Hand-over after the visit to the farm-machinery group.

They build battery packs on their own line and sell through their own dealers. They want a battery-powered spraying drone for orchards and rice, for contractors who now walk the rows or hire a helicopter. Volume is 40,000 a year.

- **Load:** 40 litres, 40 kg. Ready to fly with its pack but no liquid, 52 kg.
- **Pack (given):** 52.2 V, 30 Ah, 12.1 kg; 278 mm wide, 140 deep, 308 high plus a handle. A rail 16 mm wide stands out 10 mm at each end. It slides down onto its connector.
- **Power:** no more than 11.5 kW in loaded hover, or the pack is flat before the tank is.
- **Size:** open, within 3.4 m wide and 3.2 m long over the turning blades. Folded, it rides on a trailer with 2.0 m of clear width. One person folds it in the field without tools.
- **Safety:** if one motor stops, it must still come down under control. It has to notice trees and wires ahead and behind.
- **Spraying:** the pilot changes droplet size in flight, whatever the flow. Everything under pump pressure stands 2 bar. The pilot sees the remaining liquid to within 1 kg, on slopes too.
- **Cleaning:** the tank lifts out without tools. The aircraft meets pesticide, fertiliser and dust all day and a hose every evening.
- **Cost:** about 4,500 euros to build, without the pack. They will walk away well above that.

Dealers do the repairs with ordinary hand tools.

Our side is the usual aircraft-and-appliance set-up: assembly and test halls, circuit-board lines, paint and anodising, a machine shop with lathes and mills, sheet metal, welding, tube work, and plastics and rubber moulding. Regular suppliers cover castings, forgings, extrusions, composites, springs, motors and sensors.

## Design

**Lifting 92 kg on one pack**

The brief's limits add up to 92 kg at take-off, about 900 N. The 11.5 kW limit therefore sets the rotor area. Four discs of 1,372 mm have 5.9 m². Ideal hover power is 900^1.5 / √(2 × 1.2 × 5.9) = 7.2 kW. With 0.7 for the blades and 0.9 for motor and controller, that is 11.4 kW. Power goes inversely with diameter, so 1.2 m rotors would take 13 kW.

Four single rotors would do for hover, but then one stopped motor loses the aircraft. Eight rotors in a ring survive that. Inside a 3.4 m circle, though, they shrink to 0.94 m and 5.6 m² in all, and need eight arms to fold. I choose four arms with a coaxial pair on each. The front and rear axes on each side stand about 1,450 mm apart, so neighbouring discs clear each other by some 80 mm.

Each rotor is driven directly by a bought outrunner of 48 rpm per volt, which gives 13 N m rated and 19 N m for short peaks. A gearbox would allow a smaller motor, but adds eight sets of gears to seal and oil. Hover needs about 9 N m. If one motor of a pair stops, the other needs about 15 N m, above its rating but below its peak: enough to land, not to go on working.

At the 2,200 rpm that the controllers allow, a blade of about 0.26 kg pulls with 0.26 × 0.31 × 230² = 4.3 kN. On the 10 mm bolt through a 12 mm eye that is 36 MPa. Whether damp glass-filled nylon carries it for life, with the eye's notch, has to be worked out. The blades are solid for torsional stiffness and up to 12 mm thick, which would sink if moulded at once. A spar is moulded first and the skin over it. Each blade folds on its own bolt, between PTFE washers pressed by disc springs.

**Arms that must pass each other**

The rotor axis lies 750 mm from its hinge, but the front and rear hinges are only 550 mm apart along the frame. Folded on upright pins in one plane, the arms would collide. I lean the front pins forward by 15 degrees and the rear pins by 10. The front arms then rise as they swing back, and the rear arms sink as they swing forward beneath them. On each side the front arm folds first.

At full thrust a pair lifts about 460 N, so the hinge sees 460 × 0.75 = 345 N m. The bushes are 46 mm apart between centres: 7.5 kN each, or 83 MPa on 10 × 9 mm, which a steel-backed bush stands when it isn't turning (about 250 MPa). The 10 mm pin doesn't: between bush and fork it bends at 5,700 × 7.4 / 98 = 430 MPa, twice the yield of annealed 304, so it must be thicker or of a stronger steel. The arm is a bought carbon tube, 50 × 2 mm, with a section modulus of 3,480 mm³ and so less than 100 MPa. The same tube in aluminium would weigh 0.52 kg instead of 0.30, and would fatigue sooner. It is bonded at both ends and cross-pinned, with the pins near the neutral axis.

The leaning pins have a price: thrust tries to fold the front arms. I estimate 40 N m, plus up to 19 N m when one motor of the pair stops. The latch works 60 mm from the pivot, so its link carries about 1 kN. A plain draw bolt would need a spanner. I use a lever whose link goes 3 degrees past dead centre, so that load holds it shut, and a sprung catch hooks its tip to the arm. A sensor on the arm faces a magnet in the lever, so it reports only when arm and lever are home.

**A frame for 4,500 euros**

A carbon shell would be lighter, but the cost aim rules out its hand work. The frame is two hollow aluminium extrusions of 30 × 70 mm, joined by two box-section cross members. Hinge brackets, arm roots and motor mounts are die-cast, with only bores and seats machined. One bracket casting serves both sides at each end, since it is fitted upside down on the other side. Two bent tube hoops and two crossbars make the landing gear.

Die-casting and moulding ask for draft and even walls, so the deep castings are ribbed or cored. The large plastic threads are cut after moulding; unscrewing cores would save that work, but I don't count on having them.

**A tank that is weighed**

A level sensor alone misreads on a slope. The blow-moulded polyethylene tank therefore stands on three load cells, two on the side beams and one at the front. Two welded shoes locate it, and the front post takes weight only. A bead 15 mm deep round the belly is to keep the full tank from bulging against frame or pack, which would spoil the reading; whether its 3 mm walls creep that far must be calculated. Four ball lock pins go by hand through bonded sleeves in the side beams, which keep them off the wires, and reach 10 mm into the bead. They leave the tank 3 mm to rise, less than the 5 mm that its shoes hold, and otherwise don't touch it; a tight strap would be weighed as liquid. The pack stands behind the tank in two flared guides, where it offsets part of the liquid's weight.

Pressure nozzles tie droplet size to flow. I use two spinning discs of 70 mm at up to 20,000 rpm, below the rear rotors, so that speed sets the droplets and the pumps set the flow. The pumps are centrifugal and driven by magnets through a closed wall, so no shaft seal meets pesticide. With vanes reaching 20 mm at 9,000 rpm, ½ρu² is 1.8 bar. The spray lances swing 45 degrees to pass the skids when the arms fold.

**Wires, boards and building**

At 97 kg, where my mass tally ends, hover takes about 240 A, and full thrust takes some 640 A; the bought connector carries 450 A, and 700 A for 30 seconds. Each controller sits beside its motor, with its fins in the rotor wash. Power and signal wires pass a rubber boot at the hinge and lie in a loose coil in the tube, which pays out as the arm folds. The other boards sit in gasketed tubs under the nose and tail hoods, with drains and breathers. Radars and cameras are bought.

The frame is built first, then landing gear, nose and tail, the four arms with their latches, blades and spray lances, the tank with its pumps, its four pins, and last the pack. Controllers and motors part at plugs, and an arm comes off with its pivot bolt once latch, wires and any hose are undone.

**Against the brief**

- Payload: the lift is there, 4 × 460 = 1,840 N against 950 N, but the pivot pins must be made strong enough to bear it, and the 40 litres are to be tested. I estimate 40.9 to the brim, which a little extra shrinkage of the tank would use up.
- 52 kg: missed. My tally is 57 kg, 29 of it in body and pack and 17 in the arms. Castings and frame must shed 5 kg; whether their strength allows it has to be worked out.
- 11.5 kW: missed for the same reason. At 97 kg the sum above gives 12.4 kW. Even at 92 kg its 11.4 kW rests on guessed efficiencies and leaves out up to 0.9 kW for pumps and atomizers, so loaded hover must be measured. If that takes more than 11.5 kW, the rotors must grow and stand further apart, and the speed limit below be set anew for the longer blades.
- Open size: met, about 3.07 × 2.84 m of 3.4 × 3.2 m.
- Folded width: met, about 1.8 m of 2.0 m. Blades that lie outboard set it, not the arms.
- Folding by one person: no tools needed; effort to be tested. The atomizers then clear the floor by only about 15 mm. Rough ground would hit them, so lances or skids must change.
- Pack: met at nominal sizes. Its 16 mm rails run in 17 mm slots, but its case has only 0.5 mm on either side between the guides, so the tolerances of pack and frame must be added up, and the guides' spacing checked on the first frames.
- One motor out: to be tested. The remaining motor has the torque for a landing only.
- Trees and wires: to be tested.
- Droplet size, and liquid to 1 kg: to be tested. The cells lean with the frame, so their reading must be corrected for slope.
- 2 bar: not shown. Taking the pump head's 3 mm end as a simply supported plate gives 1.24 × 0.2 × (23 / 3)² = 15 MPa, without the spigot's hole. The stress there is still to be set against the creep strength of PP-GF30. The pump's wall, screws, flow meter, fittings, hoses and valves are to be tested.
- Tank out without tools: met once the pack is out, with quick couplings and plugs and four pins pulled by hand. Weight alone would let the tank lift off in violent manoeuvres, so the flight computer must be made to bar them, and the pins hold it too. The bead's flanks slope by 30 degrees, so a hard pull also presses the tank's walls inward; the hold must be tried with a full tank.
- Chemicals, dust and hosing: to be tested.
- Repairs with hand tools: partly met. Screws and circlips free blades, motors, controllers and pumps, but a broken arm tube is bonded to its castings, so the whole arm is changed. We stock a bare bonded arm for each of the four corners, with the catch's collar already on its tube, to take over the old motors and controllers.
- Cost: not costed. Extrusions, die-castings and shared brackets serve it. A priced parts list must settle it, and a count of tools and machine hours the 40,000 a year.

One more weak spot remains. I estimate blade flutter at 2,850 rpm, against 48 × 52.2 = 2,506 rpm unloaded. Fresh off the charger, 14 cells at 4.2 V would allow 48 × 58.8 = 2,822 rpm. The blades' drag holds the speed well below that, but the margin needs a test. The controllers cap the speed at 2,200 rpm: 2,850 / 2,200 = 1.3. The pack's own switch lies between the rotors, so the pilot's handset has a guarded switch that stops every motor.

The model that follows has neither the lighter castings and frame nor larger rotors, nor a stronger pivot pin, nor more room under the folded atomizers. To do next:

1. Try the tank's pins, the stop and the speed limit; release waits for them.
2. Settle weight, pivot pin, the folded atomizers' clearance, rotor size and price, and finish the open sums and tests above, also before release.

design.py (build123d, millimetres) builds the pieces and their assembly, and ends with product, the parts list, where each made piece names the folder of its shop programs. Its other words: bodies: what moves as one, the first standing still; joins: how the copies of a body hold; joints: a tree, each at 0 in the pose drawn; stops: copies that meet at the end of a range; followers: pushed along until they touch; springs: their two ends; cables: drawn only; order: each copy with the way it comes from, and how far; show: about six seconds of the product at work; bends: pressed aside as the other moves; carries: the load of its use; yearly: how many are made in a year; spec: the ratings, loads, sizes and flows of such a product; drives: what moves each axis; tools: tool points with their payload; balances: it walks, flies, swims or balances. Part 1 of 5:

FILE: design.py
"""Agricultural spraying drone: four folding arms, eight coaxial rotors, a 40 litre tank. x right, y forward, z up."""
import math
from collections import defaultdict, namedtuple
from contextlib import contextmanager
from functools import cache

from build123d import *


Bore = namedtuple("Bore", "at along d depth kind", defaults=[""])  # a machined hole; kind is "tap", "ream" or plain
UP, DOWN, RIGHT, LEFT, AHEAD, BACK = (0, 0, 1), (0, 0, -1), (1, 0, 0), (-1, 0, 0), (0, 1, 0), (0, -1, 0)
BOTH = (1, -1)
ENDS = ("front", "rear")
PITCH = {3: 0.5, 4: 0.7, 5: 0.8, 6: 1, 8: 1.25, 12: 1.5, 20: 1, 30: 2, 36: 2, 100: 3}
PILOT = {2.9: 2.3, 3.5: 2.8}  # for thread-forming screws
DRAFT = 1
WALL = 2.5
LEAD_IN = 0.5
INSERT_D = 4  # the hole for a heat-set M3 insert
MAIN_HOSE, LANCE_HOSE = 12, 8  # bores of 9 and 6
FITTING_SEAT = 5  # from a port to the end of its hose
CLAMP_GAP = 0.3  # each half of a split clamp stops this far short of the middle

# Centre frame
FRAME_CENTRE, BEAM_TILT, PIVOT_SPAN = (0, 22, 553), 13, 550
BEAM_X, BEAM_W, BEAM_H, BEAM_L = 175, 30, 70, 602
BEAM_SIDE, BEAM_FLANGE, BEAM_RIB, TAPPED_WALL = 2, 3, 7.5, 4.5
SPACER_D, SPACER_L = 10, BEAM_W - BEAM_SIDE  # the spacers pass the beam's outer wall and clamp its inner one
HOSE_CLIP_Y, HOSE_CLIP = -120, (14, 7.2)
CROSS_L, CROSS_Y, CROSS_TOP, CROSS_WALL = 2 * BEAM_X - BEAM_W, (-42, 30), 33, 2.5
FRAME_DOWELS, DOWEL_D, DOWEL_L = (-30, 18), 8, 12  # they take the arm's twist from bracket to beam
FRAME_BOLTS = [(y, z) for y in FRAME_DOWELS for z in (-20, 20)]
LOOM_HOLE, LOOM_X, LOOM_Y = 26, 95, -6
TUB_SCREWS = [(x, z) for x in (-123, 123) for z in (-10, 10)]
PLUG_SCREWS = [(x, -6) for x in (-56, 56)]
CELL_Y, FRONT_CELL_Y, CELL_SCREW, CELL_H, POST_L = -40, -28, 21, 14, 36
CELL_HEAD, CELL_GLAND, CELL_PORT, SHOE_H = (30, 22), (0, 7), 8, 5  # the port passes the cell's plug
GUIDE_TOP, GUIDE_L, GUIDE_W, GUIDE_H, GUIDE_SLOT = 612, 200, 60, 20.5, 17
GUIDE_BACK, GUIDE_FLOOR, GUIDE_FLARE, GUIDE_MOUTH, RAIL_TOP = 3, 3.5, 5, 14, 650
GUIDE_SCREWS = [(x, -25) for x in (-19, 19)]
PAWL_SCREWS, PAWL_W, PAWL_FOOT, PAWL_ARM, PAWL_HOOK = [(0, -20), (0, -31)], 14, 3, (7, 10), 14.5  # the battery's latch, from the guide's back
CRADLE_STATION, CRADLE_HALF, CRADLE_SCREW, CRADLE_FOOT, CRADLE_FLARE = {"front": 375, "rear": 318}, 8, 15, 4, 3
LIP_D, LIP_AT, CRADLE_RIBS = 8, (11, 26.5), (112, 157, 202, 247)  # rubber lips and ribs, from the middle of the seat

# Arm hinges. In a hinge's frame the pivot is z, the arm lies along x and the latch is toward +y.
PIVOT_X = 224
HINGE_TILT = {"front": 15, "rear": 10}
ARM_SWEEP = {"front": 32.5, "rear": 37}
ARM_CANT = {"front": 9.5, "rear": 10}
ARM_FOLD = {"front": 124, "rear": 120}
ARM_START = (45, 25, 0)
FORK_GAP, FORK_CAST_GAP, FORK_H = 27.4, 26.5, 33  # half heights
FLANGE_X, FLANGE_T = BEAM_X + BEAM_W / 2 - PIVOT_X, 6
FORK_PLAN = [(0, -14), (45, -14, 14), (45, 71, 7.5), (29, 71, 7.5), (29, 53)]
FORK_PANELS = [[(14, -8), (34, -8), (39, -3), (39, 17), (14, 17)], [(3, 13), (11, 9), (11, 22), (-1, 22)], [(-14, 5), (-2, 13), (-6, 22), (-14, 22)]]
BOOT_WALL, BOOT_X, BOOT_END, BOOT_HOLE, BOOT_D, BOOT_RIBS = (48, 53), 13, 100, 22, 30, 8
HALL_X, HALL_Y = (93, 99), 60  # the sensor's boss on the root faces a magnet in the lever
PIVOT_D, BUSH_D, BUSH_L, EYE_R = 10, 12, 9, 16
BOLT_FLOAT = 0.3  # both bolts' shoulders stand proud of the fork, so their nuts tighten without bending it
LATCH_BOLT_L, LATCH_THREAD, LATCH_HEAD_D = 65, 9, 12
LATCH_SEAT = (LATCH_BOLT_L - BOLT_FLOAT) / 2  # half height of the ears under the latch bolt's head and nut
ROOT_H, ROOT_GAP = 26.3, 18.3  # half heights
ROOT_PLAN = [(0, -EYE_R), (9, -12), (47, -12), (47, 45), (20, 45, 5), (-11.5, 11)]  # the cheeks, ahead of the round eye
SLEEVE_D, SLEEVE_L, TUBE_SEAT, TUBE_START = 58, 68, 50.3, 10  # the seats leave a glue line of 0.15
CROSS_PIN_D, CROSS_PIN_L, ROOT_PIN, MOUNT_PIN = 5, 55, 26, 58  # the pins clock the tube and back up the glue, so far from its ends
# Shut, the link's pin lies 3 degrees past the line from the lever's pin through the ball, so load presses the lever onto the sleeve.
LATCH_PIN, LINK_PIN, CATCH_PIN, BALL_AT, BALL_D = (37, 63), (90, 73), (136, 74), (61.5, 69), 8
CUP_FLOOR, LUG_TOP, LEVER_FOOT = 2, 72, (103, 107)
LEVER_EDGE = [(24, 64), (34, 56), (100, 55), (102, 54), (108, 54), (118, 61), (127, 66), (145, 66)]
LEVER_BACK = [(144, 79, 3), (134, 84, 5), (108, 84), (90, 87, 8), (56, 87, 8), (36, 71), (25, 68)]
LEVER_WEB = [(131.4, 95), (131, 80.5), (108, 80.5), (90, 83.5), (57, 83.5), (44, 73), (43, 95)]
LEVER_HEIGHTS = [(20, 26.3), (48, 26.3), (62, 20), (100, 20), (114, 11), (150, 11)]
LEVER_WALL, LINK_W, LINK_NOSE = 4, 30, 16
LINK_SPRING, LINK_COIL, LINK_WIRE = (79, 75.5, 83.5), 5, 0.4  # x, and y at both seats
CATCH_PLAN = [(118, 64.5), (118, 72.5), (120, 72.5), (120.3, 68), (128.5, 68), (129.5, 76), (131.05, 79), (131.1, 83), (134.5, 83), (141, 79), (158, 80.5), (158, 78), (144, 72), (140, 67.5),
              (129.5, 66.5), (129.5, 55), (125.5, 55), (123.5, 64.5)]  # its horn rests on the end of the lever's back
CATCH_TOOTH = [(126.5, 52.6), (129.7, 52.6), (135, 60.2), (135, 60.9), (126.5, 60.9)]  # a 55 degree ramp; it bears short of the pin, so load draws it in
CATCH_SPRING = (124, 68, 80.5)  # x, and y at both seats
CATCH_COIL, CATCH_WIRE = 6.5, 0.6
LATCH_OPEN, CATCH_OPEN, LINK_SWING = 54, 26, 20
COLLAR_AT, COLLAR_L, KEEPER_Y, COLLAR_SCREW, COLLAR_EAR = 85, 43, (37, 40), (34, 32), 5.5

# Arms and pods. A pod's z is the rotor axis, and its x points away from the hinge.
TUBE_D, TUBE_WALL, TUBE_L = 50, 2, 643
POD_ROLL, POD_LEAN, POD_X = {"front": -6, "rear": 3}, 4, 62
MOUNT_L, WING_Y, WING_Z, TONGUE_T, TONGUE_HALF = 118, (19, 42), (28, 31), 6, 43.5
TONGUE_RIB, TONGUE_RIB_Y, TONGUE_RIB_T, TONGUE_SLOT = [(-60, 23), (-45, 9.5, 10), (-15, 9.5), (35, 2)], 15, 5, (56, 19, 9)  # half heights along the tongue
VENTS, MOUNT_PORT_Z, MOUNT_PORT = (-34, -22, -10), 13.5, 17
CAGE_BOLT_R, CAGE_TOP, CAGE_PLATE, MOTOR_SCREW_R = 50, 64, 6.8, 23
COVER_ROWS = [(0, -64, 88, 68), (24, -64, 88, 68), (58, -62, 68, 62), (65.5, -57.5, 57.5, 57.5)]  # z, x from, x to, half width
CHEEK_X, CHEEK_Y, CHEEK_Z = (-68, -14), 61, 37
COVER_SCREW, COVER_RIB_X, COVER_GAP = (-10, 43), 10, 0.05
COVER_PANEL, SEAM_W, SEAM_DEPTH = (-24, 2, -52, 52), 0.8, 0.5  # a seam runs round the two screw wells

# Speed controllers. z points away from the tube.
ESC_X, ESC_W, ESC_H, LID_H = (-120, 2), 62, 14, 12
FIN_COUNT, FIN_PITCH, FIN_FIRST, FIN_H, FIN_T = 12, 7, -92, 10, 2.4
LAMP_X, LAMP_SCREW, LAMP_SEAT, ESC_MOUNT_X = -108, 21, 5, -82
ESC_SCREWS = [(x, y) for x in (-95, -8) for y in (-19, 19)]
ESC_BOARD, ESC_BOARD_Z, BOARD_T = (112, 50), 5.4, 1.6

# Motors and rotors, from the pod's centre
BASE_D, BASE_TOP, BASE_HUB_TOP, LEAD_R = 108, 69, 84, 44
STATOR_D, STATOR_BORE, STATOR_Z, STATOR_H, STATOR_SLOTS = 100, 70, 76, 33, 36
CAN_D, CAN_Z, RIM_D, RIM_Z, FAN_VANES = 110, (74, 112.5), 134, (117, 120), 24
CAN_BORE, CAN_PILOT, CAN_FLANGE, CAN_SCREW_R, STATOR_KEY = 106, 3, 2, 61, (4, 92)  # the key's width, and its lower end
BELL_RIB, BELL_RIB_Y, BELL_RIB_T = [(17, 104), (38, 113), (44, 113)], 6.5, 5  # the lower edge, clear of the stator's coils
BEARING, BEARING_Z = (20, 32, 7), (90, 124)  # 6804, sealed, with C3 play for the tight seat in the warm bell
SPINDLE_Z, SPINDLE_BORE, CLIP_T, CLIP_GROOVE = (60, 135), 15, 1.2, 19  # DIN 471 grooves
CLIP_Z = (CAGE_TOP - CLIP_T, BEARING_Z[1] + BEARING[2])
BLADE_R, BLADE_SEAT, WASHER_T, BLADE_ROOT, BLADE_EYE = 40, 122, 2, 12, 30
BLADE_Z = BLADE_SEAT + WASHER_T + BLADE_ROOT / 2
CLAMP_Z, CLAMP_T = BLADE_SEAT + 2 * WASHER_T + BLADE_ROOT, 4
BLADE_SHOULDER, DISC_SPRING_H, DISC_SPRINGS = 22, 0.8, 3  # in series the springs take up 1.05 mm less or 0.9 more
SPRING_FLOOR = BLADE_SEAT + BLADE_SHOULDER - DISC_SPRINGS * DISC_SPRING_H - CLAMP_Z
# Solid from the eye to the tip: 20 N m/rad in torsion when damp, which keeps flutter above the motor's no-load speed.
# x, chord, leading edge, pitch angle, camber, thickness, thickness at the edges, height
BLADE_ROWS = [(6, 26, 13, 0, 0, 11.6, 5, 0), (35, 29, 14, 4, 0.3, 11.6, 4.5, 0), (75, 43, 18, 12, 2, 10.8, 3, 1.2), (130, 69, 26, 18, 4, 9.8, 1.4, 4), (200, 84, 31, 18, 5, 9, 1, 8),
              (300, 77, 29, 14, 4.2, 7.6, 1, 14), (420, 61, 24, 11, 3.2, 6, 1, 21), (540, 46, 19, 8.5, 2.2, 4.3, 1, 27), (646, 34, 15, 7, 1.4, 2.8, 1, 32)]
BLADE_SECTION = [(0, 0), (0.03, 0.5), (0.1, 0.83), (0.25, 1), (0.5, 0.76), (0.75, 0.36), (1, 0)]  # shares of the chord and of the thickness
# The thick inner part is moulded in two shots of the same nylon, a spar and then the skin, so that it doesn't sink
SPAR_ROWS, SPAR_CHORD, SPAR_SHARE, SPAR_EDGE = 12, (0.09, 0.8), 0.42, 1.6  # rows that it spans, from and to on the chord, share of the thickness
SPAR_HUB, SPAR_EYE, SPAR_PIP, SPAR_PIP_ROWS = 15, (24, 5.2), 3, (4, 7, 10)  # the hub and the pips centre it in the second mould
BLADE_TIP_R, BLADE_FOLD, BLADE_STOW = 6, 106, {"front": (10, 90), "rear": (60, 5)}
ROTOR_ANGLES = {("front", 1): (95, -10), ("front", -1): (75, 85), ("rear", -1): (20, 125), ("rear", 1): (75, 25)}  # upper, lower, from the arm

# Lances. z runs down from the pod's centre, x toward the atomizer.
LANCE_TURN, LANCE_STOW, ATOMIZER_X, LANCE_HALF = 22, 45, 85, 18
LANCE_PLAN = [(-24, 196), (-24, 226), (18, 304), (60, 318), (106, 318), (106, 296), (22, 196)]
LANCE_SCREWS, LANCE_NECK, LANCE_NECK_D, LANCE_WALL = [(-17.5, 210), (17.5, 210), (28, 294), (84, 286)], (178, 202), 33, 2.8
NUT_D, NUT_TOP, NUT_RIBS, NUT_LOCK_Z = 38, 150, 48, 172.3
NUT_SPIGOT, NUT_FLANGE, FLANGE_Z = 11.2, 13.6, (181.2, 184.2)  # radii; the nut's flange holds the lance against the stem's end
STEM_THREAD, STEM_D, STEM_END, STEM_SLOT = (148, 169), 18, 211, (10, 3.5)  # lugs in the slot end the lance's swing
DETENT_Z, DETENT_HOLE, DETENT_BALL, PLUNGER = 204, 4, 5, (6, 7)  # two sprung balls hold either end of the swing with 0.7 N m
VALVE_AT, VALVE_TURN, VALVE_SCREWS, HOSE_EXIT = (26, 256), 32, (-8, 16), (8.5, 283.5)
HEAD_TOP, HEAD_SCREW_Z, STEADY_Z, INLET_Z, INLET_L, FLARE_Z, FLARE_D = 308, 319, 352, 350, 34, 371, 78
DISC_Z, DISC_D, DISC_VANES, ATOMIZER_SCREW = 376, 70, 24, 12.5

# Landing gear. A hoop is drawn in its own leaning plane as (forward, up).
LEG_D, LEG_WALL, LEG_BEND, LEG_SPLAY, FOOT_X, FOOT_D, FOOT_L = 26, 2, 50, 6, 228, 34, 40
HOOP = [(-262, 572), (-440, 122), (-432, 0), (-300, 0), (-205, 80), (100, 80), (215, 0), (320, 0), (352, 108), (296, 440)]
FOOT_Y, FOOT_SCREW = (-345, 253), (10, 21)
SOCKET_L, SOCKET_D, SOCKET_FLOOR, SOCKET_BOLT, SOCKET_FLANGE = 62, 34, 14, 44, 4.5
GUSSET_Y, GUSSET_H, GUSSET_T = (14.5, 9.5), 40, 3  # beside the leg and beside the far screw; height and thickness at the leg
BAR_D, BAR_WALL, BAR_HEIGHT = 20, 1.5, {"front": 242, "rear": 220}
TEE_L, TEE_BRANCH, TEE_WALL, TEE_SKEW, TEE_BOLT, BAR_INSET = 76, 64, 3.5, 5.7, 52, 18
TEE_EARS = [(23, 29), (23, -29)]

# Radars
RADOME_D, RADAR_DROP, RADAR_X, RADAR_SCREW_R = 108, 74, (-72, 62), 44
FRONT_RADAR_Y, FRONT_RADAR_LEAN, RADAR_BAND, FRONT_RADAR_H, PLINTH_H = 52, 4, 25, 152, 12

# Nose and tail, in the frames of their cross members, y outward. A facet is a point and its outward normal.
SIDE_LEAN, SIDE_ANGLE, SIDE_GAP, EDGE_R, TUB_WALL = 8, 17, 20, 10, 3
NOSE_TOP, NOSE_FLOOR, TAIL_FLOOR, NOSE_SEAM_Y, HOOD_WAY = 100, -34, -122, 166, (0, 1, 1)
NOSE_CHEEK = ((110, 201, 80), (0.32, 0.93, -0.15))
NOSE_FACETS = [((192, 0, 40), (1, 0, 0.1)), ((160, -88, 96), (0.81, 0.06, 0.58)), ((0, 0, NOSE_TOP), UP), ((0, 168, NOSE_TOP), (0, 0.06, 1)), NOSE_CHEEK, ((0, 0, -80), DOWN), ((0, -130, 0), BACK)]
NOSE_RECESS = [((0, 200, 90), (0, -1, 0.06)), ((54, 200, 90), (0.7, -0.7, 0.08)), ((0, 300, 0), AHEAD), ((0, 0, 160), UP), ((0, 0, -120), DOWN)]
NOSE_EDGE = [(-88, 200), (-88, 38), (34, 38), (55, 27), (152, 27), (160, -42), (320, -42)]
NOSE_NOTCH = [(-140, -98), (-86, -17, 20), (86, -17, 20), (140, -98)]
NOSE_ARCH = [(-94, -52), (-61, 4, 10), (61, 4, 10), (94, -52)]
TAIL_TOP = ((150, 32, 64), (0, 0.19, 1))
TAIL_BACK = [((0, 178, 35), (0, 1, -0.15)), ((106, 172, -10), (0.7, 0.7, -0.14))]
TAIL_FACETS = [((190, 0, 40), (1, 0, 0.1)), TAIL_TOP, ((0, 176, 22), (0, 0.75, 0.66)), *TAIL_BACK, ((0, 0, -150), DOWN), ((0, -80, 0), BACK)]
TAIL_HUMP = [((0, 32, 84), (0, 0.19, 1)), ((92, 32, 84), (0.75, 0.2, 0.66)), ((0, 100, 70), (0, 0.7, 0.7)), ((0, -70, 0), BACK), ((0, 32, 40), (0, -0.19, -1))]
TAIL_EDGE = [(-24, 200), (-24, 38), (34, 38), (45, 26), (150, 26), (132, -100), (320, -100)]
TAIL_NOTCH = [(-72, -40), (-68, 32, 10), (68, 32, 10), (72, -40)]
TUB_FACETS = {"front": [((0, 164, NOSE_FLOOR), (0, 1, -0.08)), ((0, 0, NOSE_FLOOR), DOWN)],
              "rear": [((0, 162, 35), (0, 1, -0.15)), ((101, 167, -10), (0.7, 0.7, -0.14)), ((146, 30, -40), (0.8, -0.6, -0.14)), ((0, 0, TAIL_FLOOR), DOWN)]}
TUB_RIM = {"front": ((0, 0, 44), UP), "rear": ((0, 32, 53), (0, 0.25, 1))}
# Under each hood a lid shuts the tub on a foam gasket; its screws stand in ears, measured along the rim
LID_SCREWS = {"front": [(45, 25.5), (135, 25.5), (40, 174.7), (115, 174.7)], "rear": [(58, -6.7), (128, -6.7), (35, 136.3), (95, 136.3)]}
LID_T, LID_SEAT, GASKET_FREE, GASKET_T, EAR_T = 3, 3.5, 3, 2.1, 4.3
LID_PORT, LID_PORT_D, VIDEO_Y, VIDEO_SIZE = {"front": (0, 146), "rear": (0, 40)}, {"front": 22, "rear": 10}, 88, (90, 56, 16)
DRAIN_AT, ACCESS_D = {"front": (60, 148), "rear": (0, 40.5)}, 14  # the floor's low edge; plugged holes for the driver
HOOD_SCREWS = {"front": [(36, -15), (36, 62)], "rear": [(35, -32), (32, 10)]}  # height, and distance from the duct
DUCT_FACETS = [((0, 0, 39), (0, 0.15, 1)), ((22, 0, 0), (1, 0.04, 0.06)), ((0, 58, 16), (0, 0.7, 0.7)), ((0, 64, 0), (0, 1, 0.1)), ((0, 0, -30), DOWN)]
DUCT_SCREWS, DUCT_HOLE_Y, DUCT_HOLE_D = [(-10, 46), (10, 46)], 22, 30
HATCH_PLAN = [(-85, -13), (85, -13), (80, 162), (-80, 162)]
HATCH_SCREWS = [(x, y) for x in (-75, 75) for y in (4, 96)]
EYE_X, EYE_Y, EYE_Z, EYE_D = 64, 152, 15, 15
HEADLAMP_PITCH, HEADLAMP_D = 33, 20
MODULE_X, MODULE_Y, MODULE_BOARD, POST_H = 54, 88, (90, 70), 6
MODULE_SCREWS = [(x, y) for x in (-39, 39) for y in (-29, 29)]
POWER_BOARD, POWER_Y, POWER_T = (170, 80), 88, 3.2
POWER_SCREWS = [(x, y) for x in (-79, 79) for y in (-34, 34)]
VISION_SCREWS, FLOOD_AT, WHIP_AT = [(-22, 146), (22, 146)], (104, 148), (112, 128)
CAMERA_AT = (0, 174, -88)
FLOOD_SCREW = 11
FLOOD_SCREWS = [(hand * FLOOD_AT[0] + s * FLOOD_SCREW, FLOOD_AT[1]) for hand in BOTH for s in BOTH]
VISION_PORT, WHIP_PORT = (0, 146), (112, 118)  # cable holes
TAIL_PORT, LEAD_PORT, DATA_PORT = (108, -80, 18), (14, 42.5, 16), (36, 42.5, 8)  # x, z and diameter in the tail tub's flat wall

# Cables, and their places (u, v, diameter) in the seals that they pass
BATTERY_LEAD, POWER_WIRE, PHASE_WIRE, TRUNK, LANCE_CORD, CORD, SIGNAL, COAX = 13, 4.2, 3.6, 5.8, 5.4, 3.8, 2.5, 1.8
LEVELS = ("upper", "lower")
ARM_WAYS = {"lock": (-6.5, 0, COAX), **{f"{word} {name}": (u, s * v, d) for word, s in zip(LEVELS, BOTH)
                                        for name, u, v, d in (("plus", 0, 6.8, POWER_WIRE), ("minus", 4.9, 4.9, POWER_WIRE), ("signal", -4.6, 5.2, SIGNAL))}}
LANCE_WAY = (0, 0, LANCE_CORD)
PORT_WAYS = {1: {"pump": (-3, 4, CORD), "meter": (-3, -3, SIGNAL), "level": (2, -4, SIGNAL)}, -1: {"pump": (-3, 4, CORD), "radar": (-3, -3, CORD)}}
LID_WAYS = {"front": {"radar": (0, 0, CORD), "link": (3, -6, CORD), "video": (-3, -6, SIGNAL), "whip right": (7, 0, COAX), "whip left": (-7, 0, COAX),
                      "headlamp right": (3, 6, SIGNAL), "headlamp left": (-3, 6, SIGNAL)},
            "rear": {"satellite right": (-2, 0, COAX), "satellite left": (2, 0, COAX)}}
STUDS, STUD_Y, STUD_H = {"upper plus": -21, "upper minus": -7, "lower minus": 7, "lower plus": 21}, -22, 16  # where a front arm's leads meet the frame's
ESC_MOUTH, ESC_PLUG, MOTOR_PLUG_L, ELBOW_L, CORD_PLUG_L = (-14, 12), (15, 24, -8), 26, 18, 30

# Tank and battery, in the aircraft's frame
TANK_WALL, TANK_R, TANK_PARTING, TANK_SHOULDER, TANK_FRONT = 3, 16, 62, 594, 236
TANK_TOP_FACETS = [((0, -50, 0), BACK), ((0, 293, 0), AHEAD), ((210, 115, 0), (0.81, 0.59, 0)), ((0, 62, 748), (0, -0.03, 1)), ((0, 62, 748), (0, 0.03, 1)), ((0, 291, 660), (0, 0.41, 1)),
                   ((210, 62, 0), (1, 0.03, 0)), ((210, 62, 0), (1, -0.03, 0)), ((172, 62, 748), (0.8, -0.03, 0.6)), ((172, 62, 748), (0.8, 0.36, 0.6)), ((190, -50, 0), (0.7, -0.7, 0)),
                   ((0, 62, TANK_SHOULDER), (0, 0.02, -1))]
TANK_BACK = ((0, -19, 262), (0, -0.975, -0.22))
TANK_BELLY_FACETS = [((0, -48, 0), BACK), TANK_BACK, ((0, TANK_FRONT, 0), AHEAD), ((156, 62, 0), (1, 0.02, 0)), ((156, 62, 0), (1, -0.02, 0)), ((156, 180, 0), (0.81, 0.59, 0)),
                     ((156, 62, 312), (0.75, 0.02, -0.66)), ((156, 62, 312), (0.75, -0.02, -0.66)), ((0, 62, 226), (0, -0.02, -1)), ((0, 62, 226), (0, 0.02, -1)), ((0, TANK_FRONT, 305), (0, 0.6, -0.8)), ((0, 0, 640), UP)]
TANK_GROOVE = [((0, 62, 730), (0, 0.03, -1)), ((36, 62, 730), (0.8, 0.03, -0.6)), ((0, 0, 800), UP), ((0, -120, 0), BACK), ((0, 62, 745), (0, 0.5, -0.87))]
BEAD_Z, BEAD_DEPTH, BEAD_FLOOR, BEAD_DRAFT = 545, 15, 20, 30  # a bead round the belly keeps the full tank's walls off the battery and the frame
NECK_AT, NECK_LEAN, NECK_D, NECK_H, CAP_D = (-131, 62, 768), 9, 100, 20, 120
SPOUT_D, SPOUT_H, NECK_THREAD, CAP_SEAL = 88, 18, (7, 17), (77.5, 95)  # three turns of a coarse thread; the seal as it is stretched
METER_Y, METER_SCREW, METER_PORT, METER_Z = 125, 34, 15, 25
LEVEL_AT, LUG_H, OUTLET_D = (52, 62), 12, 30
BATTERY_Y, BATTERY_W, BATTERY_D, BATTERY_Z, PLUG_Z = -124, 278, 140, (398, 706), 676
# Pins through the side beams reach into the bead, and let the tank rise by less than the depth of its shoes
TANK_PINS, TANK_PIN_Z, TANK_PIN_D, TANK_PIN_NOSE = [(side, y) for side in (-1, 1) for y in (-8, 165)], 539, 8, 16

# Pumps. z runs along the pumps' axis from the middle of the manifold.
PUMP_OFFSET, PORT_D, PORT_FACE, PORT_END, FILTER_D, FILTER_END = 40, 30, 32, 38, 36, 34
VOLUTE_D, VOLUTE_Z, PUMP_JOINT, PUMP_PLATE, PUMP_SCREW_R, PUMP_END = 54, 50, 62, 3.5, 31, 128
PUMP_D, STRAP_Z, STRAP_EAR, STRAP_T = 52, 82, 38, 2
PORT_THREAD, FILTER_THREAD, FILTER_CAP_THREAD = (22.5, 30.5), (24, FILTER_END), (-12, -3)
# A pump's plain spigot seals by an O-ring at any angle, and a union nut holds it in by a circlip
SPIGOT_D, SPIGOT_END, UNION_SEAT = 20, 20, PORT_FACE + CLIP_T
SPIGOT_GROOVES = [(17.7, 24, 26.1), (CLIP_GROOVE, PORT_FACE, UNION_SEAT + 0.1)]  # diameter, from, to
OUTLET_X, OUTLET_L = 15, 31
IMPELLER_D, IMPELLER_VANES, IMPELLER_BACK, IMPELLER_HUB = 42, 6, 55.5, 46
WET_BUSH, THRUST_Z, PUMP_PIN_L = (6, 10, 11.5), (57.55, 58.8), 13  # a carbon bush runs on a flanged ceramic sleeve


# ---------------------------------------------------------------- frames

def sin(degrees):
    return math.sin(math.radians(degrees))


def cos(degrees):
    return math.cos(math.radians(degrees))


def tan(degrees):
    return math.tan(math.radians(degrees))


def point(frame, *xyz):
    return (frame * Pos(*xyz)).position


def way(frame, direction):
    return point(frame, *direction) - frame.position


def facing(origin, normal, x_dir=None):
    """A frame at origin with its z along normal, and its x as near x_dir as can be."""
    normal = Vector(normal).normalized()
    if x_dir is not None:
        x_dir = Vector(x_dir) - normal * normal.dot(Vector(x_dir))
    return Plane(origin, x_dir=x_dir, z_dir=normal).location


def polar(radius, count, start=0):
    return [(radius * cos(start + k * 360 / count), radius * sin(start + k * 360 / count)) for k in range(count)]


def swung(corners, angle):
    return [(x * cos(angle) - y * sin(angle), x * sin(angle) + y * cos(angle), *rest) for x, y, *rest in corners]


FRAME = Pos(FRAME_CENTRE) * Rot(-BEAM_TILT, 0, 0)
CROSS = {end: Pos(point(FRAME, 0, sign * PIVOT_SPAN / 2, 0)) * Rot(-HINGE_TILT[end], 0, 90 - 90 * sign) for end, sign in zip(ENDS, BOTH)}
NOSE, TAIL = CROSS["front"], CROSS["rear"]
CORNERS = list(ROTOR_ANGLES)  # arms 1 to 4
FLIP = Rot(180, 0, 0)
TONGUE = Rot(0, -POD_LEAN, 0) * Pos(POD_X, 0, 0)
NECK = Pos(NECK_AT) * Rot(0, -NECK_LEAN, 0)
SUMP = facing(*TANK_BACK, RIGHT)
MANIFOLD = SUMP * Pos(0, 0, PUMP_OFFSET)
PLINTH = Pos(0, FRONT_RADAR_Y, PLINTH_H) * Rot(FRONT_RADAR_LEAN, 0, 0)
VALVE = Pos(VALVE_AT[0], 0, VALVE_AT[1]) * Rot(0, VALVE_TURN, 0)
RIM = {end: facing(*TUB_RIM[end], RIGHT) for end in ENDS}
LID = {end: CROSS[end] * RIM[end] * Pos(0, 0, GASKET_T + LID_T) for end in ENDS}
ELBOW, CORD_PLUG = Pos(0, 0, 14), Pos(-32, -13.5, 18) * Rot(0, 90, 0)  # in a rear pod's lower cage
FRONT_CELL = NOSE * Pos(0, FRONT_CELL_Y, CROSS_TOP)


def upright(end, side):
    """1 where a hinge's z points up, -1 where the same parts are fitted upside down."""
    return side if end == "front" else -side


def corner_of(hand):
    return Rot(0, 90 - 90 * hand, 0) * Pos(PIVOT_X, 0, 0)


def bracket_frame(end, side):
    return CROSS[end] * corner_of(upright(end, side))


def hinge_frame(end, side):
    return bracket_frame(end, side) * Rot(0, 0, ARM_SWEEP[end])


def tube_in_hinge(end, side):
    return Pos(ARM_START) * Rot(0, -side * ARM_CANT[end], 0)


def tube_frame(end, side, fold=0):
    return hinge_frame(end, side) * Rot(0, 0, -fold) * tube_in_hinge(end, side)


def mount_frame(end, side):
    tube = tube_frame(end, side)
    along = way(tube, RIGHT)
    return facing(point(tube, TUBE_START + TUBE_L, 0, 0), Vector(UP) - along * along.Z, along) * Rot(side * POD_ROLL[end], 0, 0)


def esc_frame(end, side, hand):
    return mount_frame(end, side) * Rot(-90 * hand, 0, 0) * Pos(0, 0, WING_Y[1])


def lance_frame(side):
    return mount_frame("rear", side) * TONGUE * Rot(0, 0, 180 - side * LANCE_TURN) * FLIP


def beam_frame(side):
    return FRAME * Pos(side * BEAM_X, 0, 0)


def guide_frame(side):
    return facing((side * CROSS_L / 2, BATTERY_Y, GUIDE_TOP), (-side, 0, 0), (0, -side, 0))


def cell_frame(side):
    return beam_frame(side) * Pos(0, CELL_Y, BEAM_H / 2) * Rot(0, 0, 90)


def tank_pin_frame(side, y):
    """On the beam's outer face, z outward."""
    return facing((side * (BEAM_X + BEAM_W / 2), y, TANK_PIN_Z), (side, 0, 0))


def cradle_frame(end, side):
    """On the beam's outer face: x outward, y toward the folded tube, z along that tube."""
    tube = tube_frame(end, side, ARM_FOLD[end])
    seat, along = point(tube, CRADLE_STATION[end], 0, 0), way(tube, RIGHT)
    across, normal = Vector(0, -along.Z, along.Y).normalized(), way(FRAME, UP)
    reach = across * ((seat - FRAME.position).dot(normal) / across.dot(normal))
    return facing(Vector(side * (BEAM_X + BEAM_W / 2), seat.Y, seat.Z) - reach, Vector(side, 0, 0).cross(reach), (side, 0, 0))


def duct_frame(end, hand):
    """On the side of a tub, in its cross member's frame: z outward, y away from the hinge."""
    boot = corner_of(hand) * Rot(0, 0, ARM_SWEEP[end]) * Pos(BOOT_X, BOOT_END, 0) * Rot(0, hand * SIDE_LEAN, 0)
    return boot * Rot(0, 0, -SIDE_ANGLE) * Rot(0, 90, 0) * Pos(0, 0, -SIDE_GAP)


def hood_screws(end):
    return [duct_frame(end, hand) * Pos(-hand * height, along, WALL) for hand in BOTH for height, along in HOOD_SCREWS[end]]


def on_facet(facet, hand):
    (x, y, z), (nx, ny, nz) = facet
    return facing((hand * x, y, z), (hand * nx, ny, nz), (ny, -hand * nx, 0))


def hoop_frame(side):
    return Pos(side * FOOT_X, 0, FOOT_D / 2) * Rot(0, -side * LEG_SPLAY, 0) * Plane.YZ.location


def leg_line(end, side):
    top, knee = (HOOP[-1], HOOP[-2]) if end == "front" else HOOP[:2]
    top, knee = (point(hoop_frame(side), *p) for p in (top, knee))
    return top, (knee - top).normalized()


def socket_frame(end, side):
    """Where a leg's axis meets the underside of the beam: z down the leg, x toward the middle of the beam."""
    top, down = leg_line(end, side)
    normal = way(FRAME, UP)
    return facing(top + down * ((point(FRAME, 0, 0, -BEAM_H / 2) - top).dot(normal) / down.dot(normal)), down, BACK if end == "front" else AHEAD)


def socket_screws(end, side):
    y = (FRAME.inverse() * socket_frame(end, side)).position.Y
    return [beam_frame(side) * Pos(0, y - math.copysign(step, y), -BEAM_H / 2 - SOCKET_FLANGE) * FLIP for step in (30, 56)]


def tee_frame(end, side):
    """Where a crossbar meets a leg: y up the leg, x inward."""
    top, down = leg_line(end, side)
    at = top + down * ((point(hoop_frame(side), 0, BAR_HEIGHT[end]).Z - top.Z) / down.Z)
    normal = Vector(side, 0, 0).cross(down)
    return facing(at, normal, normal.cross(down))


def reducer_frame(side):
    """Under the side beam, just behind the hose clip."""
    return beam_frame(side) * facing((side * HOSE_CLIP[0], HOSE_CLIP_Y - 24, -BEAM_H / 2 - HOSE_CLIP[1] - 0.4), BACK)


def pump_frame(side):
    return MANIFOLD * Rot(0, 90 * side, 0)


REAR_BAR = tee_frame("rear", 1).position
REAR_RADAR = facing((0, REAR_BAR.Y, REAR_BAR.Z - RADAR_DROP), RIGHT, AHEAD)


# ---------------------------------------------------------------- sketches and features

CUT, COMMON = Mode.SUBTRACT, Mode.INTERSECT
HERE = Location()
ALONG_X, ALONG_Y = Rot(0, 90, 0), Rot(-90, 0, 0)


def level(z):
    return Pos(0, 0, z)


def front_view(y=0):
    """Sketch plane (x, z) at y; a positive height runs toward -y."""
    return Plane.XZ.offset(-y).location


def side_view(x=0):
    """Sketch plane (y, z) at x."""
    return Plane.YZ.offset(x).location


def outline(corners, radius=0):
    """A sketch through corners (x, y) or (x, y, radius)."""
    if sum(a[0] * b[1] - a[1] * b[0] for a, b in zip(corners, [*corners[1:], corners[0]])) < 0:
        corners = corners[::-1]
    with BuildSketch() as sketch:
        Polygon(*[c[:2] for c in corners], align=None)
        for x, y, *own in corners:
            if r := (own[0] if own else radius):
                fillet(sketch.vertices().sort_by_distance((x, y, 0))[0], r)
    return sketch.face()


def oblong(x0, x1, y0, y1, radius=0):
    return outline([(x0, y0), (x1, y0), (x1, y1), (x0, y1)], radius)


def centred(length, width, radius=0):
    return oblong(-length / 2, length / 2, -width / 2, width / 2, radius)


def inset(sketch, by):
    return Face(sketch.outer_wire().offset_2d(-by))


def prism(frame, sketch, height, draft=0):
    """The sketch extruded from its frame, narrowing by the draft; a negative height runs the other way."""
    with BuildPart() as solid:
        extrude(sketch, abs(height), dir=UP)
    body = solid.solid()
    if draft:
        body = body.draft([f for f in body.faces() if abs(f.normal_at().Z) < 0.5], Plane.XY, draft)
    return frame * (body if height > 0 else body.mirror(Plane.XY))


def pad(frame, sketch, height, draft=0, both=False, mode=Mode.ADD):
    if both and not draft:
        frame, height, both = frame * level(-height), 2 * height, False
    body = prism(frame, sketch, height, draft)
    add(body + prism(frame, sketch, -height, draft) if both else body, mode=mode)


def revolved(profile, frame=HERE):
    """A profile of (radius, z) turned about the frame's z."""
    with BuildPart() as solid:
        revolve(front_view() * outline(profile), Axis.Z)
    return frame * solid.solid()


def turned(profile, frame=HERE, mode=Mode.ADD):
    add(revolved(profile, frame), mode=mode)


def post(frame, d, z0, z1, draft=0, mode=Mode.ADD):
    """A round of diameter d at z0 that narrows toward z1."""
    turned([(0, z0), (d / 2, z0), (d / 2 - abs(z1 - z0) * tan(draft), z1), (0, z1)], frame, mode)


def cored(frame, d, z0, z1, draft=DRAFT):
    """A moulded hole of diameter d at z0 that widens toward z1."""
    post(frame, d, z0, z1, -draft, CUT)


def lead_in(frame, d):
    """A chamfer at the mouth of a bore that runs down a frame's z."""
    post(frame, d + 2 * LEAD_IN, 0, -3, 45, CUT)


def ring(bore, d, z0, z1, draft=0, frame=HERE, mode=Mode.ADD):
    lean = abs(z1 - z0) * tan(draft)
    turned([(bore / 2, z0), (d / 2, z0), (d / 2 - lean, z1), (bore / 2 + lean, z1)], frame, mode)


def bore_at(frame, d, depth, kind=""):
    """A hole that runs down a frame's z."""
    return Bore(tuple(frame.position), tuple(way(frame, DOWN)), d, depth, kind)


def drill(holes):
    tools = [Solid.make_cylinder(h.d / 2, h.depth, Plane(h.at, z_dir=h.along)) for h in holes]
    add(tools, mode=CUT)


def facetted(facets, radius, wall=0):
    """A body with rounded edges, bounded by the facets and their mirror images; with a wall, the room inside it."""
    body = Solid.make_box(3000, 3000, 3000, Plane((-1500, -1500, -1500)))
    for (x, y, z), (nx, ny, nz) in facets:
        for hand in BOTH if nx else (1,):
            body = body.split(Plane((hand * x, y, z), z_dir=(hand * nx, ny, nz)).offset(-radius), keep=Keep.BOTTOM)
    return body.offset_3d([], radius - wall, kind=Kind.ARC)


# ---------------------------------------------------------------- centre frame

def beam_section():
    x, z, rib = BEAM_W / 2 - BEAM_SIDE, BEAM_H / 2 - BEAM_FLANGE, BEAM_H / 2 - BEAM_RIB
    quarter = [(BEAM_W / 2 - TAPPED_WALL, 11.5), (x, 13), (x, z), (7.5, z), (5, rib)]
    half = quarter + [(-a, b) for a, b in quarter[::-1]]
    with BuildSketch() as section:
        RectangleRounded(BEAM_W, BEAM_H, 2)
        add(outline(half + swung(half, 180), 1), mode=CUT)
    return section.face()


def beam_holes(side):
    own = beam_frame(side).inverse()
    holes = []
    for end in ENDS:
        bracket = own * bracket_frame(end, side)
        holes += [bore_at(bracket * Pos(FLANGE_X, y, z) * ALONG_X, d, depth) for y, z in FRAME_BOLTS for d, depth in ((6.6, BEAM_W), (SPACER_D + 0.1, TAPPED_WALL))]
        holes += [bore_at(bracket * Pos(FLANGE_X, y, 0) * ALONG_X, DOWEL_D, TAPPED_WALL + 0.5) for y in FRAME_DOWELS]
        holes += [bore_at(bracket * facing((FLANGE_X - BEAM_W, LOOM_Y, 0), LEFT), LOOM_HOLE, TAPPED_WALL + 0.5)]
        holes += [bore_at(own * screw * level(-SOCKET_FLANGE), 5, BEAM_RIB + 1, "tap") for screw in socket_screws(end, side)]
        holes += [bore_at(own * cradle_frame(end, side) * level(s * CRADLE_SCREW) * ALONG_X, 4, TAPPED_WALL + 0.1, "tap") for s in BOTH]
    holes += [bore_at(own * guide_frame(side) * Pos(x, y), 4, TAPPED_WALL + 0.1, "tap") for x, y in GUIDE_SCREWS + PAWL_SCREWS * (side > 0)]
    holes += [bore_at(own * tank_pin_frame(*pin), SPACER_D + 0.1, BEAM_W) for pin in TANK_PINS if pin[0] == side]
    holes += [bore_at(own * cell_frame(side) * Pos(CELL_GLAND), CELL_PORT, BEAM_RIB + 1), Bore((0, HOSE_CLIP_Y, -BEAM_H / 2), UP, 4, BEAM_RIB + 1, "tap")]
    return holes + [bore_at(own * cell_frame(side) * Pos(s * CELL_SCREW, 0), 4, BEAM_RIB + 1, "tap") for s in BOTH]


def make_side_beam(side):
    with BuildPart() as beam:
        pad(front_view(), beam_section(), BEAM_L / 2, both=True)
        drill(beam_holes(side))
    return beam.part


def cross_section():
    """A box with four screw ports, each on a web"""
    back, front = CROSS_Y
    with BuildSketch() as section:
        add(oblong(back, front, -CROSS_TOP, CROSS_TOP, 4))
        add(oblong(back + CROSS_WALL, front - TAPPED_WALL, CROSS_WALL - CROSS_TOP, CROSS_TOP - TAPPED_WALL, 1.5), mode=CUT)
        for y, z in FRAME_BOLTS:
            with Locations((y + math.copysign(6, y), z)):
                Rectangle(9, 4)
        with Locations(FRAME_BOLTS):
            Circle(5.75)
            Circle(2.5, mode=CUT)
    return section.face()


def cross_holes(end):
    holes = [Bore((s * CROSS_L / 2, y, z), (-s, 0, 0), 6, 18, "tap") for s in BOTH for y, z in FRAME_BOLTS]
    holes += [Bore((s * LOOM_X, CROSS_Y[1], 0), BACK, LOOM_HOLE, TAPPED_WALL + 0.5) for s in BOTH]
    holes += [Bore((x, CROSS_Y[1], z), BACK, 4, TAPPED_WALL, "tap") for x, z in TUB_SCREWS]
    holes += [Bore((0, FRONT_CELL_Y + CELL_GLAND[1], CROSS_TOP), DOWN, CELL_PORT, TAPPED_WALL + 0.5)] * (end == "front")
    on_top = [(s * CELL_SCREW, FRONT_CELL_Y) for s in BOTH] if end == "front" else PLUG_SCREWS
    return holes + [Bore((x, y, CROSS_TOP), DOWN, 4, TAPPED_WALL, "tap") for x, y in on_top]


def make_cross_member(end):
    with BuildPart() as member:
        pad(side_view(), cross_section(), CROSS_L / 2, both=True)
        drill(cross_holes(end))
    return member.part


def cradle_seat(end):
    """The middle of the seat, set so that the folded tube, which crosses it askew, just bears."""
    x, y, _ = point(cradle_frame(end, 1).inverse() * tube_frame(end, 1, ARM_FOLD[end]), CRADLE_STATION[end], 0, 0)
    skew = abs(90 + ARM_SWEEP[end] - ARM_FOLD[end])
    return x + CRADLE_R - TUBE_D / 2 / cos(skew) - CRADLE_HALF * (tan(skew) - tan(DRAFT)), y


def cradle_lips(end):
    x, y = cradle_seat(end)
    return [(x + LIP_AT[0], y + s * LIP_AT[1]) for s in BOTH]


CRADLE_R = TUBE_D / 2 + 0.3
CRADLE_HOLES = [Bore((CRADLE_FOOT + 1, 0, s * CRADLE_SCREW), LEFT, 4.5, CRADLE_FOOT + 1) for s in BOTH]


def make_cradle(end, machined=True):
    """A ribbed fork; the folded arm snaps in behind a rubber lip in each jaw."""
    x, y = cradle_seat(end)
    flare = 20 * tan(CRADLE_FLARE)
    waist = [(28, 2, 20)] * (end == "rear")  # the folded front arm passes above
    with BuildSketch() as fork:
        add(outline([(1, -24), (10, -24), *waist, (x - 30, y - 40, 20), (x + 6, y - 37, 20), (x + 18, y - 32, 2), (x + 18, y + 32, 2), (x + 6, y + 37, 20), (x - 32, y + 38, 25), (1, 24)]))
        with Locations((x + 20, y)):
            SlotCenterToCenter(40, 2 * CRADLE_R, mode=CUT)
        add(outline([(x + 2, y - CRADLE_R), (x + 22, y - CRADLE_R - flare), (x + 22, y + CRADLE_R + flare), (x + 2, y + CRADLE_R)]), mode=CUT)
    with BuildSketch() as pocket:
        add(inset(fork.face(), 3))
        add(oblong(x + 6, x + 30, y - 50, y + 50), mode=CUT)
    with BuildPart() as cradle:
        pad(HERE, fork.face(), CRADLE_HALF, DRAFT, both=True)
        for s in BOTH:
            ribs = [prism(Pos(x, y) * Rot(0, 0, angle), oblong(20, 130, -0.95, 0.95), s * (CRADLE_HALF + 1), DRAFT) for angle in CRADLE_RIBS]
            add(prism(level(s * CRADLE_HALF), pocket.face(), -s * (CRADLE_HALF - 1.5), DRAFT).cut(*ribs), mode=CUT)
            with Locations(cradle_lips(end)):
                cored(HERE, LIP_D, 0, s * CRADLE_HALF, 0.6)
        pad(HERE, oblong(-1, CRADLE_FOOT + 0.1, -25, 25), CRADLE_SCREW + 7, 0.6, both=True)
        split(bisect_by=Plane.YZ)
        if machined:
            drill(CRADLE_HOLES)
    return cradle.part


def make_battery_guide():
    """The slot is flared both ways at its mouth, and the battery's rail stands on its floor."""
    rib, cells, slot = 2.5, 4, GUIDE_SLOT / 2
    step = (GUIDE_L - GUIDE_MOUTH - rib) / cells
    half = [(slot, GUIDE_FLOOR - GUIDE_L), (slot, -GUIDE_MOUTH), (slot + GUIDE_FLARE, 0), (slot + GUIDE_FLARE, 5)]
    with BuildPart() as guide:
        pad(HERE, oblong(-GUIDE_W / 2, GUIDE_W / 2, -GUIDE_L, 0, 4), GUIDE_H, DRAFT)
        pad(level(GUIDE_H), outline(half + [(-x, y) for x, y in half[::-1]]), GUIDE_BACK - GUIDE_H, DRAFT, mode=CUT)
        with Locations([(x, -GUIDE_MOUTH - rib / 2 - (k + 0.5) * step) for x, _ in GUIDE_SCREWS for k in range(cells)]):
            pad(level(GUIDE_H), centred(16, step - rib, 2), GUIDE_BACK - GUIDE_H, DRAFT, mode=CUT)
        for s in BOTH:
            cell = [(slot + 3, -GUIDE_MOUTH), (GUIDE_W / 2 - 3, -GUIDE_MOUTH), (GUIDE_W / 2 - 3, -rib), (slot + GUIDE_FLARE + 2, -rib)]
            pad(level(GUIDE_H), outline([(s * x, y) for x, y in cell], 2), GUIDE_BACK - GUIDE_H, DRAFT, mode=CUT)
        pad(side_view(), outline([(-GUIDE_MOUTH, GUIDE_H), (1, GUIDE_H - GUIDE_FLARE), (1, GUIDE_H)]), GUIDE_W, both=True, mode=CUT)
        with Locations(GUIDE_SCREWS + PAWL_SCREWS):
            cored(HERE, 4.5, 0, GUIDE_BACK)
    return guide.part


PAWL_HOLES = [Bore((x, y, GUIDE_BACK + PAWL_FOOT), DOWN, 4.5, PAWL_FOOT) for x, y in PAWL_SCREWS]
PAWL_ROOT, PAWL_Y = -8, RAIL_TOP - GUIDE_TOP


def make_battery_latch(machined=True):
    """A springy pawl in the right guide: the rail pushes it aside by its ramp, it snaps over the rail's end, and a thumb frees it"""
    (back, front), foot, y = PAWL_ARM, GUIDE_BACK + PAWL_FOOT, PAWL_Y
    profile = [(-37, GUIDE_BACK), (-13, GUIDE_BACK), (PAWL_ROOT, back, 3), (y + 3, back), (y + 3, PAWL_HOOK - 3.5), (y + 14, back), (y + 32, back - 6), (y + 33, front - 6), (y + 14, front), (y + 1.5, PAWL_HOOK), (y, PAWL_HOOK),
               (y, front), (PAWL_ROOT - 1.5, front, 3), (-15, foot), (-37, foot)]
    with BuildPart() as pawl:
        pad(side_view(), outline(profile), PAWL_W / 2, 0.55, both=True)
        if machined:
            drill(PAWL_HOLES)
    return pawl.part


def make_beam_cap():
    """It shuts a side beam's end against spray"""
    with BuildPart() as cap:
        pad(HERE, centred(BEAM_W - 0.6, BEAM_H - 0.6, 2), 2, 3)
        for s in BOTH:
            pad(HERE, oblong(s * (BEAM_W / 2 - TAPPED_WALL - 1.5), s * (BEAM_W / 2 - TAPPED_WALL - 0.1), -10, 10), -2.5, 2)
            pad(HERE, oblong(-4, 4, s * (BEAM_H / 2 - BEAM_RIB - 1.5), s * (BEAM_H / 2 - BEAM_RIB - 0.1)), -2.5, 2)
    return cap.part


def post_section():
    """A Z from the front load cell up to the tank's shoulder; it takes weight only"""
    def under_shoulder(y, drop):
        (_, y0, z0), (_, slope, _) = TANK_TOP_FACETS[-1]
        return tuple(point(FRONT_CELL.inverse(), 0, y, z0 + (y - y0) * slope - drop))[1:]

    tip = TANK_FRONT + 3
    top = [(*under_shoulder(tip + y, drop), r) for y, drop, r in ((37.5, 0, 1), (2.5, 0, 0), (0, 2.5, 0), (0, 4.5, 0.5), (32, 4.5, 1))]
    return outline([(9, CELL_H), (9, CELL_H + 4), (-7, CELL_H + 4), *top, (-11, CELL_H)], 1)


POST_HOLES = [Bore((0, 0, CELL_H), UP, 4.5, 4)]


def make_weighing_post():
    with BuildPart() as stem:
        pad(side_view(), post_section(), POST_L / 2, both=True)
        drill(POST_HOLES)
    return stem.part


# ---------------------------------------------------------------- hinges and latches

def wall_root(end, y):
    """Where the line at y in the hinge's frame meets the back of the bracket's flange."""
    return FLANGE_X, (y + FLANGE_X * sin(ARM_SWEEP[end])) / cos(ARM_SWEEP[end])

def bracket_holes(end):
    hinge = Rot(0, 0, ARM_SWEEP[end])
    holes = [Bore((FLANGE_X, y, z), RIGHT, 6.6, FLANGE_T + 0.5) for y, z in FRAME_BOLTS]
    holes += [Bore((FLANGE_X, y, 0), RIGHT, DOWEL_D, FLANGE_T + 0.5) for y in FRAME_DOWELS]
    holes += [bore_at(hinge * Pos(BOOT_X, BOOT_WALL[1]) * ALONG_Y, BOOT_HOLE, 5.5)]
    return holes + [bore_at(hinge * Pos(*at, FORK_H), d, 2 * FORK_H, "ream") for at, d in (((0, 0), PIVOT_D), (LATCH_PIN, 6))]


FORK_SEAT_X, FORK_SEAT_Y, FORK_SEAT_R = -12, 20, 9  # the milled seats of the bushes


def make_hinge_bracket(end, machined=True):
    """The cheeks run the flange's whole length, past both rows of screws."""
    sweep, inner = ARM_SWEEP[end], FLANGE_X + FLANGE_T
    with BuildPart() as bracket:
        pad(HERE, outline([(FLANGE_X, -40), (inner, -39.8, 3), *swung(FORK_PLAN, sweep), wall_root(end, BOOT_WALL[1])]), FORK_H, both=True)
        mouth = FORK_CAST_GAP + 80 * tan(0.6)
        pad(front_view(), outline([(inner, -FORK_CAST_GAP, 1), (inner + 80, -mouth), (inner + 80, mouth), (inner, FORK_CAST_GAP, 1)]), 100, both=True, mode=CUT)
        pad(HERE, outline([wall_root(end, BOOT_WALL[0]), *swung([(FORK_PLAN[-1][0], y) for y in BOOT_WALL], sweep), wall_root(end, BOOT_WALL[1])]), FORK_H, both=True)
        for s in BOTH:
            for panel in FORK_PANELS:
                pad(level(s * FORK_H), outline(swung(panel, sweep)), -s * 1.2, 10, mode=CUT)
            cored(Rot(0, 0, sweep) * Pos(LATCH_PIN), LATCH_HEAD_D + 0.6, s * LATCH_SEAT, s * FORK_H, 10)
        if machined:
            pad(side_view(FORK_SEAT_X), centred(2 * FORK_SEAT_Y, 2 * FORK_GAP, FORK_SEAT_R), 70, mode=CUT)
            drill(bracket_holes(end))
    return bracket.part


def cross_pin(x):
    """A cross pin's frame, so far back from the tube's outer end."""
    return Pos(-x, 0) * ALONG_Y


def cross_pin_hole(frame):
    return bore_at(frame * level(SLEEVE_D / 2), CROSS_PIN_D, SLEEVE_D)


def root_holes(end, side):
    pin = hinge_frame(end, side).inverse() * mount_frame(end, side) * cross_pin(TUBE_L - ROOT_PIN)
    return [Bore((0, 0, ROOT_H), DOWN, BUSH_D, 2 * ROOT_H, "ream"), Bore((HALL_X[1], HALL_Y, 0), LEFT, 5.1, HALL_X[1] - HALL_X[0] + 0.5), cross_pin_hole(pin)]


def make_arm_root(end, side, machined=True):
    shoulder, axis, _ = ARM_START
    parting, tube = front_view(axis), tube_in_hinge(end, side) * ALONG_X
    gap = [(-18, ROOT_GAP + 0.3), (-3, ROOT_GAP), (50, ROOT_GAP + 0.9)]
    (ball_x, ball_y), r = BALL_AT, BALL_D / 2
    with BuildSketch() as cheek:
        add(outline(ROOT_PLAN))
        Circle(EYE_R)
    with BuildPart() as root:
        pad(parting, oblong(-30, 50, -ROOT_H - 0.7, ROOT_H + 0.7), 42, 0.6, both=True)
        pad(HERE, cheek.face(), 40, both=True, mode=COMMON)
        pad(side_view(), outline(gap + [(y, -z) for y, z in gap[::-1]]), 60, both=True, mode=CUT)
        # the web and its star of ribs
        pad(HERE, outline([(9, 0), (9.07, -4), (46.9, -4), (46.9, axis + 5), (shoulder - 0.5, axis + 5), (shoulder - 1.2, 0, 1)]), 23, both=True)
        pad(front_view(-4), oblong(9.1, 12.5, -23, 23), 7.5, 2)
        for angle, length in ((0, 35), (90, 45), (52, 55), (-52, 55)):
            pad(front_view(-4) * Pos(28.5, 0) * Rot(0, 0, angle), centred(length, 2.6), 7, 2)
        # the shoulder that stops on the fork, and the cupped lug that the link's ball presses
        plate = prism(parting, oblong(shoulder - 0.6, shoulder + 6, -FORK_H, FORK_H), 37, 0.6) + prism(parting, oblong(shoulder - 0.6, shoulder + 6, -FORK_H, FORK_H), -30, 0.6)
        add(plate & prism(side_view(40), oblong(-13, 56, -FORK_H - 1, FORK_H + 1, 14), 20))
        turned([(0, 3), (SLEEVE_D / 2, 5.5), (SLEEVE_D / 2, SLEEVE_L - 1.5), (SLEEVE_D / 2 - 1.5, SLEEVE_L), (0, SLEEVE_L)], tube)
        add(revolved([(0, -3), (SLEEVE_D / 2, -3), (SLEEVE_D / 2, 12), (0, 12)], tube).split(Plane.YZ.offset(shoulder + 3)))
        pad(front_view(49), oblong(shoulder + 8, ball_x - r + 1, -11, 11, 1), 49 - LUG_TOP, DRAFT)
        for s in BOTH:
            pad(front_view(50), oblong(shoulder + 1, shoulder + 9.5, s * 6, s * 9.5, 1), 52 - LUG_TOP, DRAFT)
        pad(front_view(51), oblong(shoulder + 10, ball_x + 6.5, -3.4, 3.4, 1), 53 - ball_y, DRAFT)
        turned([(0, -r), (CUP_FLOOR + r - 0.04, -r, r), (CUP_FLOOR + r + 0.14, 6), (0, 6)], Pos(ball_x + CUP_FLOOR, ball_y) * ALONG_Y, CUT)
        pad(front_view(50.5), oblong(HALL_X[0] - 0.15, HALL_X[1], -5, 5, 1), 46 - HALL_Y, DRAFT)
        cored(tube, 34, -8, TUBE_START + 1)
        socket = revolved([(0, -3), (22.7, -3), (23, TUBE_START + 0.5), (24.2, TUBE_START + 0.5), (24.7, SLEEVE_L), (0, SLEEVE_L)], tube)
        add(socket.split(Plane.YZ.offset(shoulder + 3.5)), mode=CUT)
        lead_in(tube * level(SLEEVE_L), TUBE_SEAT)
        if machined:
            for s in BOTH:
                pad(level(s * ROOT_H), oblong(-30, shoulder, -30, 70), s * 10, mode=CUT)
            post(tube, TUBE_SEAT, TUBE_START, SLEEVE_L, mode=CUT)
            drill(root_holes(end, side))
    return root.part


PIVOT_SHANK, PIVOT_NECK, PIVOT_THREAD, PIVOT_HEAD, PIVOT_FLATS, PIVOT_PLAY = 2 * FORK_H + BOLT_FLOAT, 2, 14, 5, 16, 0.04
PIVOT_GRIP, PIVOT_WASHER_T = PIVOT_SHANK + PIVOT_NECK, 4  # the washer bears on the shank's shoulder, and covers the neck and the thread's run-out
PIVOT_SOCKET = (4, 2.5)  # across flats, deep


def make_pivot_bolt():
    r = (PIVOT_D - PIVOT_PLAY) / 2
    with BuildPart() as bolt:
        with BuildSketch():
            RegularPolygon(PIVOT_FLATS / 2, 6, major_radius=False)
        extrude(amount=PIVOT_HEAD)
        turned([(0, 0), (9.4, 0), (9.4, PIVOT_HEAD - 1), (7.7, PIVOT_HEAD), (0, PIVOT_HEAD)], mode=COMMON)
        turned([(0, 0), (r, 0), (r, -PIVOT_SHANK), (3.6, -PIVOT_SHANK), (3.6, -PIVOT_GRIP), (4, -PIVOT_GRIP),
                (4, -PIVOT_GRIP - PIVOT_THREAD), (0, -PIVOT_GRIP - PIVOT_THREAD)])
        hex_socket(PIVOT_HEAD, *PIVOT_SOCKET)
    return bolt.part


def lever_outline(wall):
    return outline([(x, z - wall) for x, z in LEVER_HEIGHTS] + [(x, wall - z) for x, z in LEVER_HEIGHTS[::-1]])


def lever_room(wall):
    plan = outline([(10, 50), (160, 50), (160, 95), *LEVER_WEB, (10, 95)])
    return prism(front_view(53), lever_outline(wall), -37, DRAFT) & prism(level(-40), plan, 80)


LEVER_HOLES = [Bore((*LATCH_PIN, 27), DOWN, 6.1, 54, "ream"), Bore((*LINK_PIN, 21), DOWN, 6, 42, "ream"), Bore((*CATCH_PIN, 12), DOWN, 4, 24, "ream"),
               Bore((LEVER_FOOT[1], HALL_Y, 0), LEFT, 6.1, LEVER_FOOT[1] - LEVER_FOOT[0])]


def make_latch_lever(machined=True):
    foot = prism(front_view(84), oblong(*LEVER_FOOT, -25, 25), 32, DRAFT)  # a cross wall that rests on the root's sleeve
    with BuildPart() as lever:
        pad(front_view(53), lever_outline(0), -37, DRAFT)
        pad(HERE, outline(LEVER_EDGE + LEVER_BACK), 30, both=True, mode=COMMON)
        add(lever_room(LEVER_WALL) - foot, mode=CUT)
        for (x, _, y), d, length in ((CATCH_SPRING, 4.4, 3), (LINK_SPRING, 3.8, 4.5)):  # pegs for the springs
            post(Pos(x, y) * ALONG_Y, d, 0, -length, 6)
        if machined:
            drill(LEVER_HOLES)
    return lever.part


def link_section():
    with BuildSketch() as section:
        add(outline([(-LINK_NOSE, -4.75, 0.5), (-8, -4.75), (-4, -6, 3), (5, -6, 5), (10.4, 6, 1), (-LINK_NOSE, 6, 0.5)]))
        Circle(2.7, mode=CUT)
    return section.face()
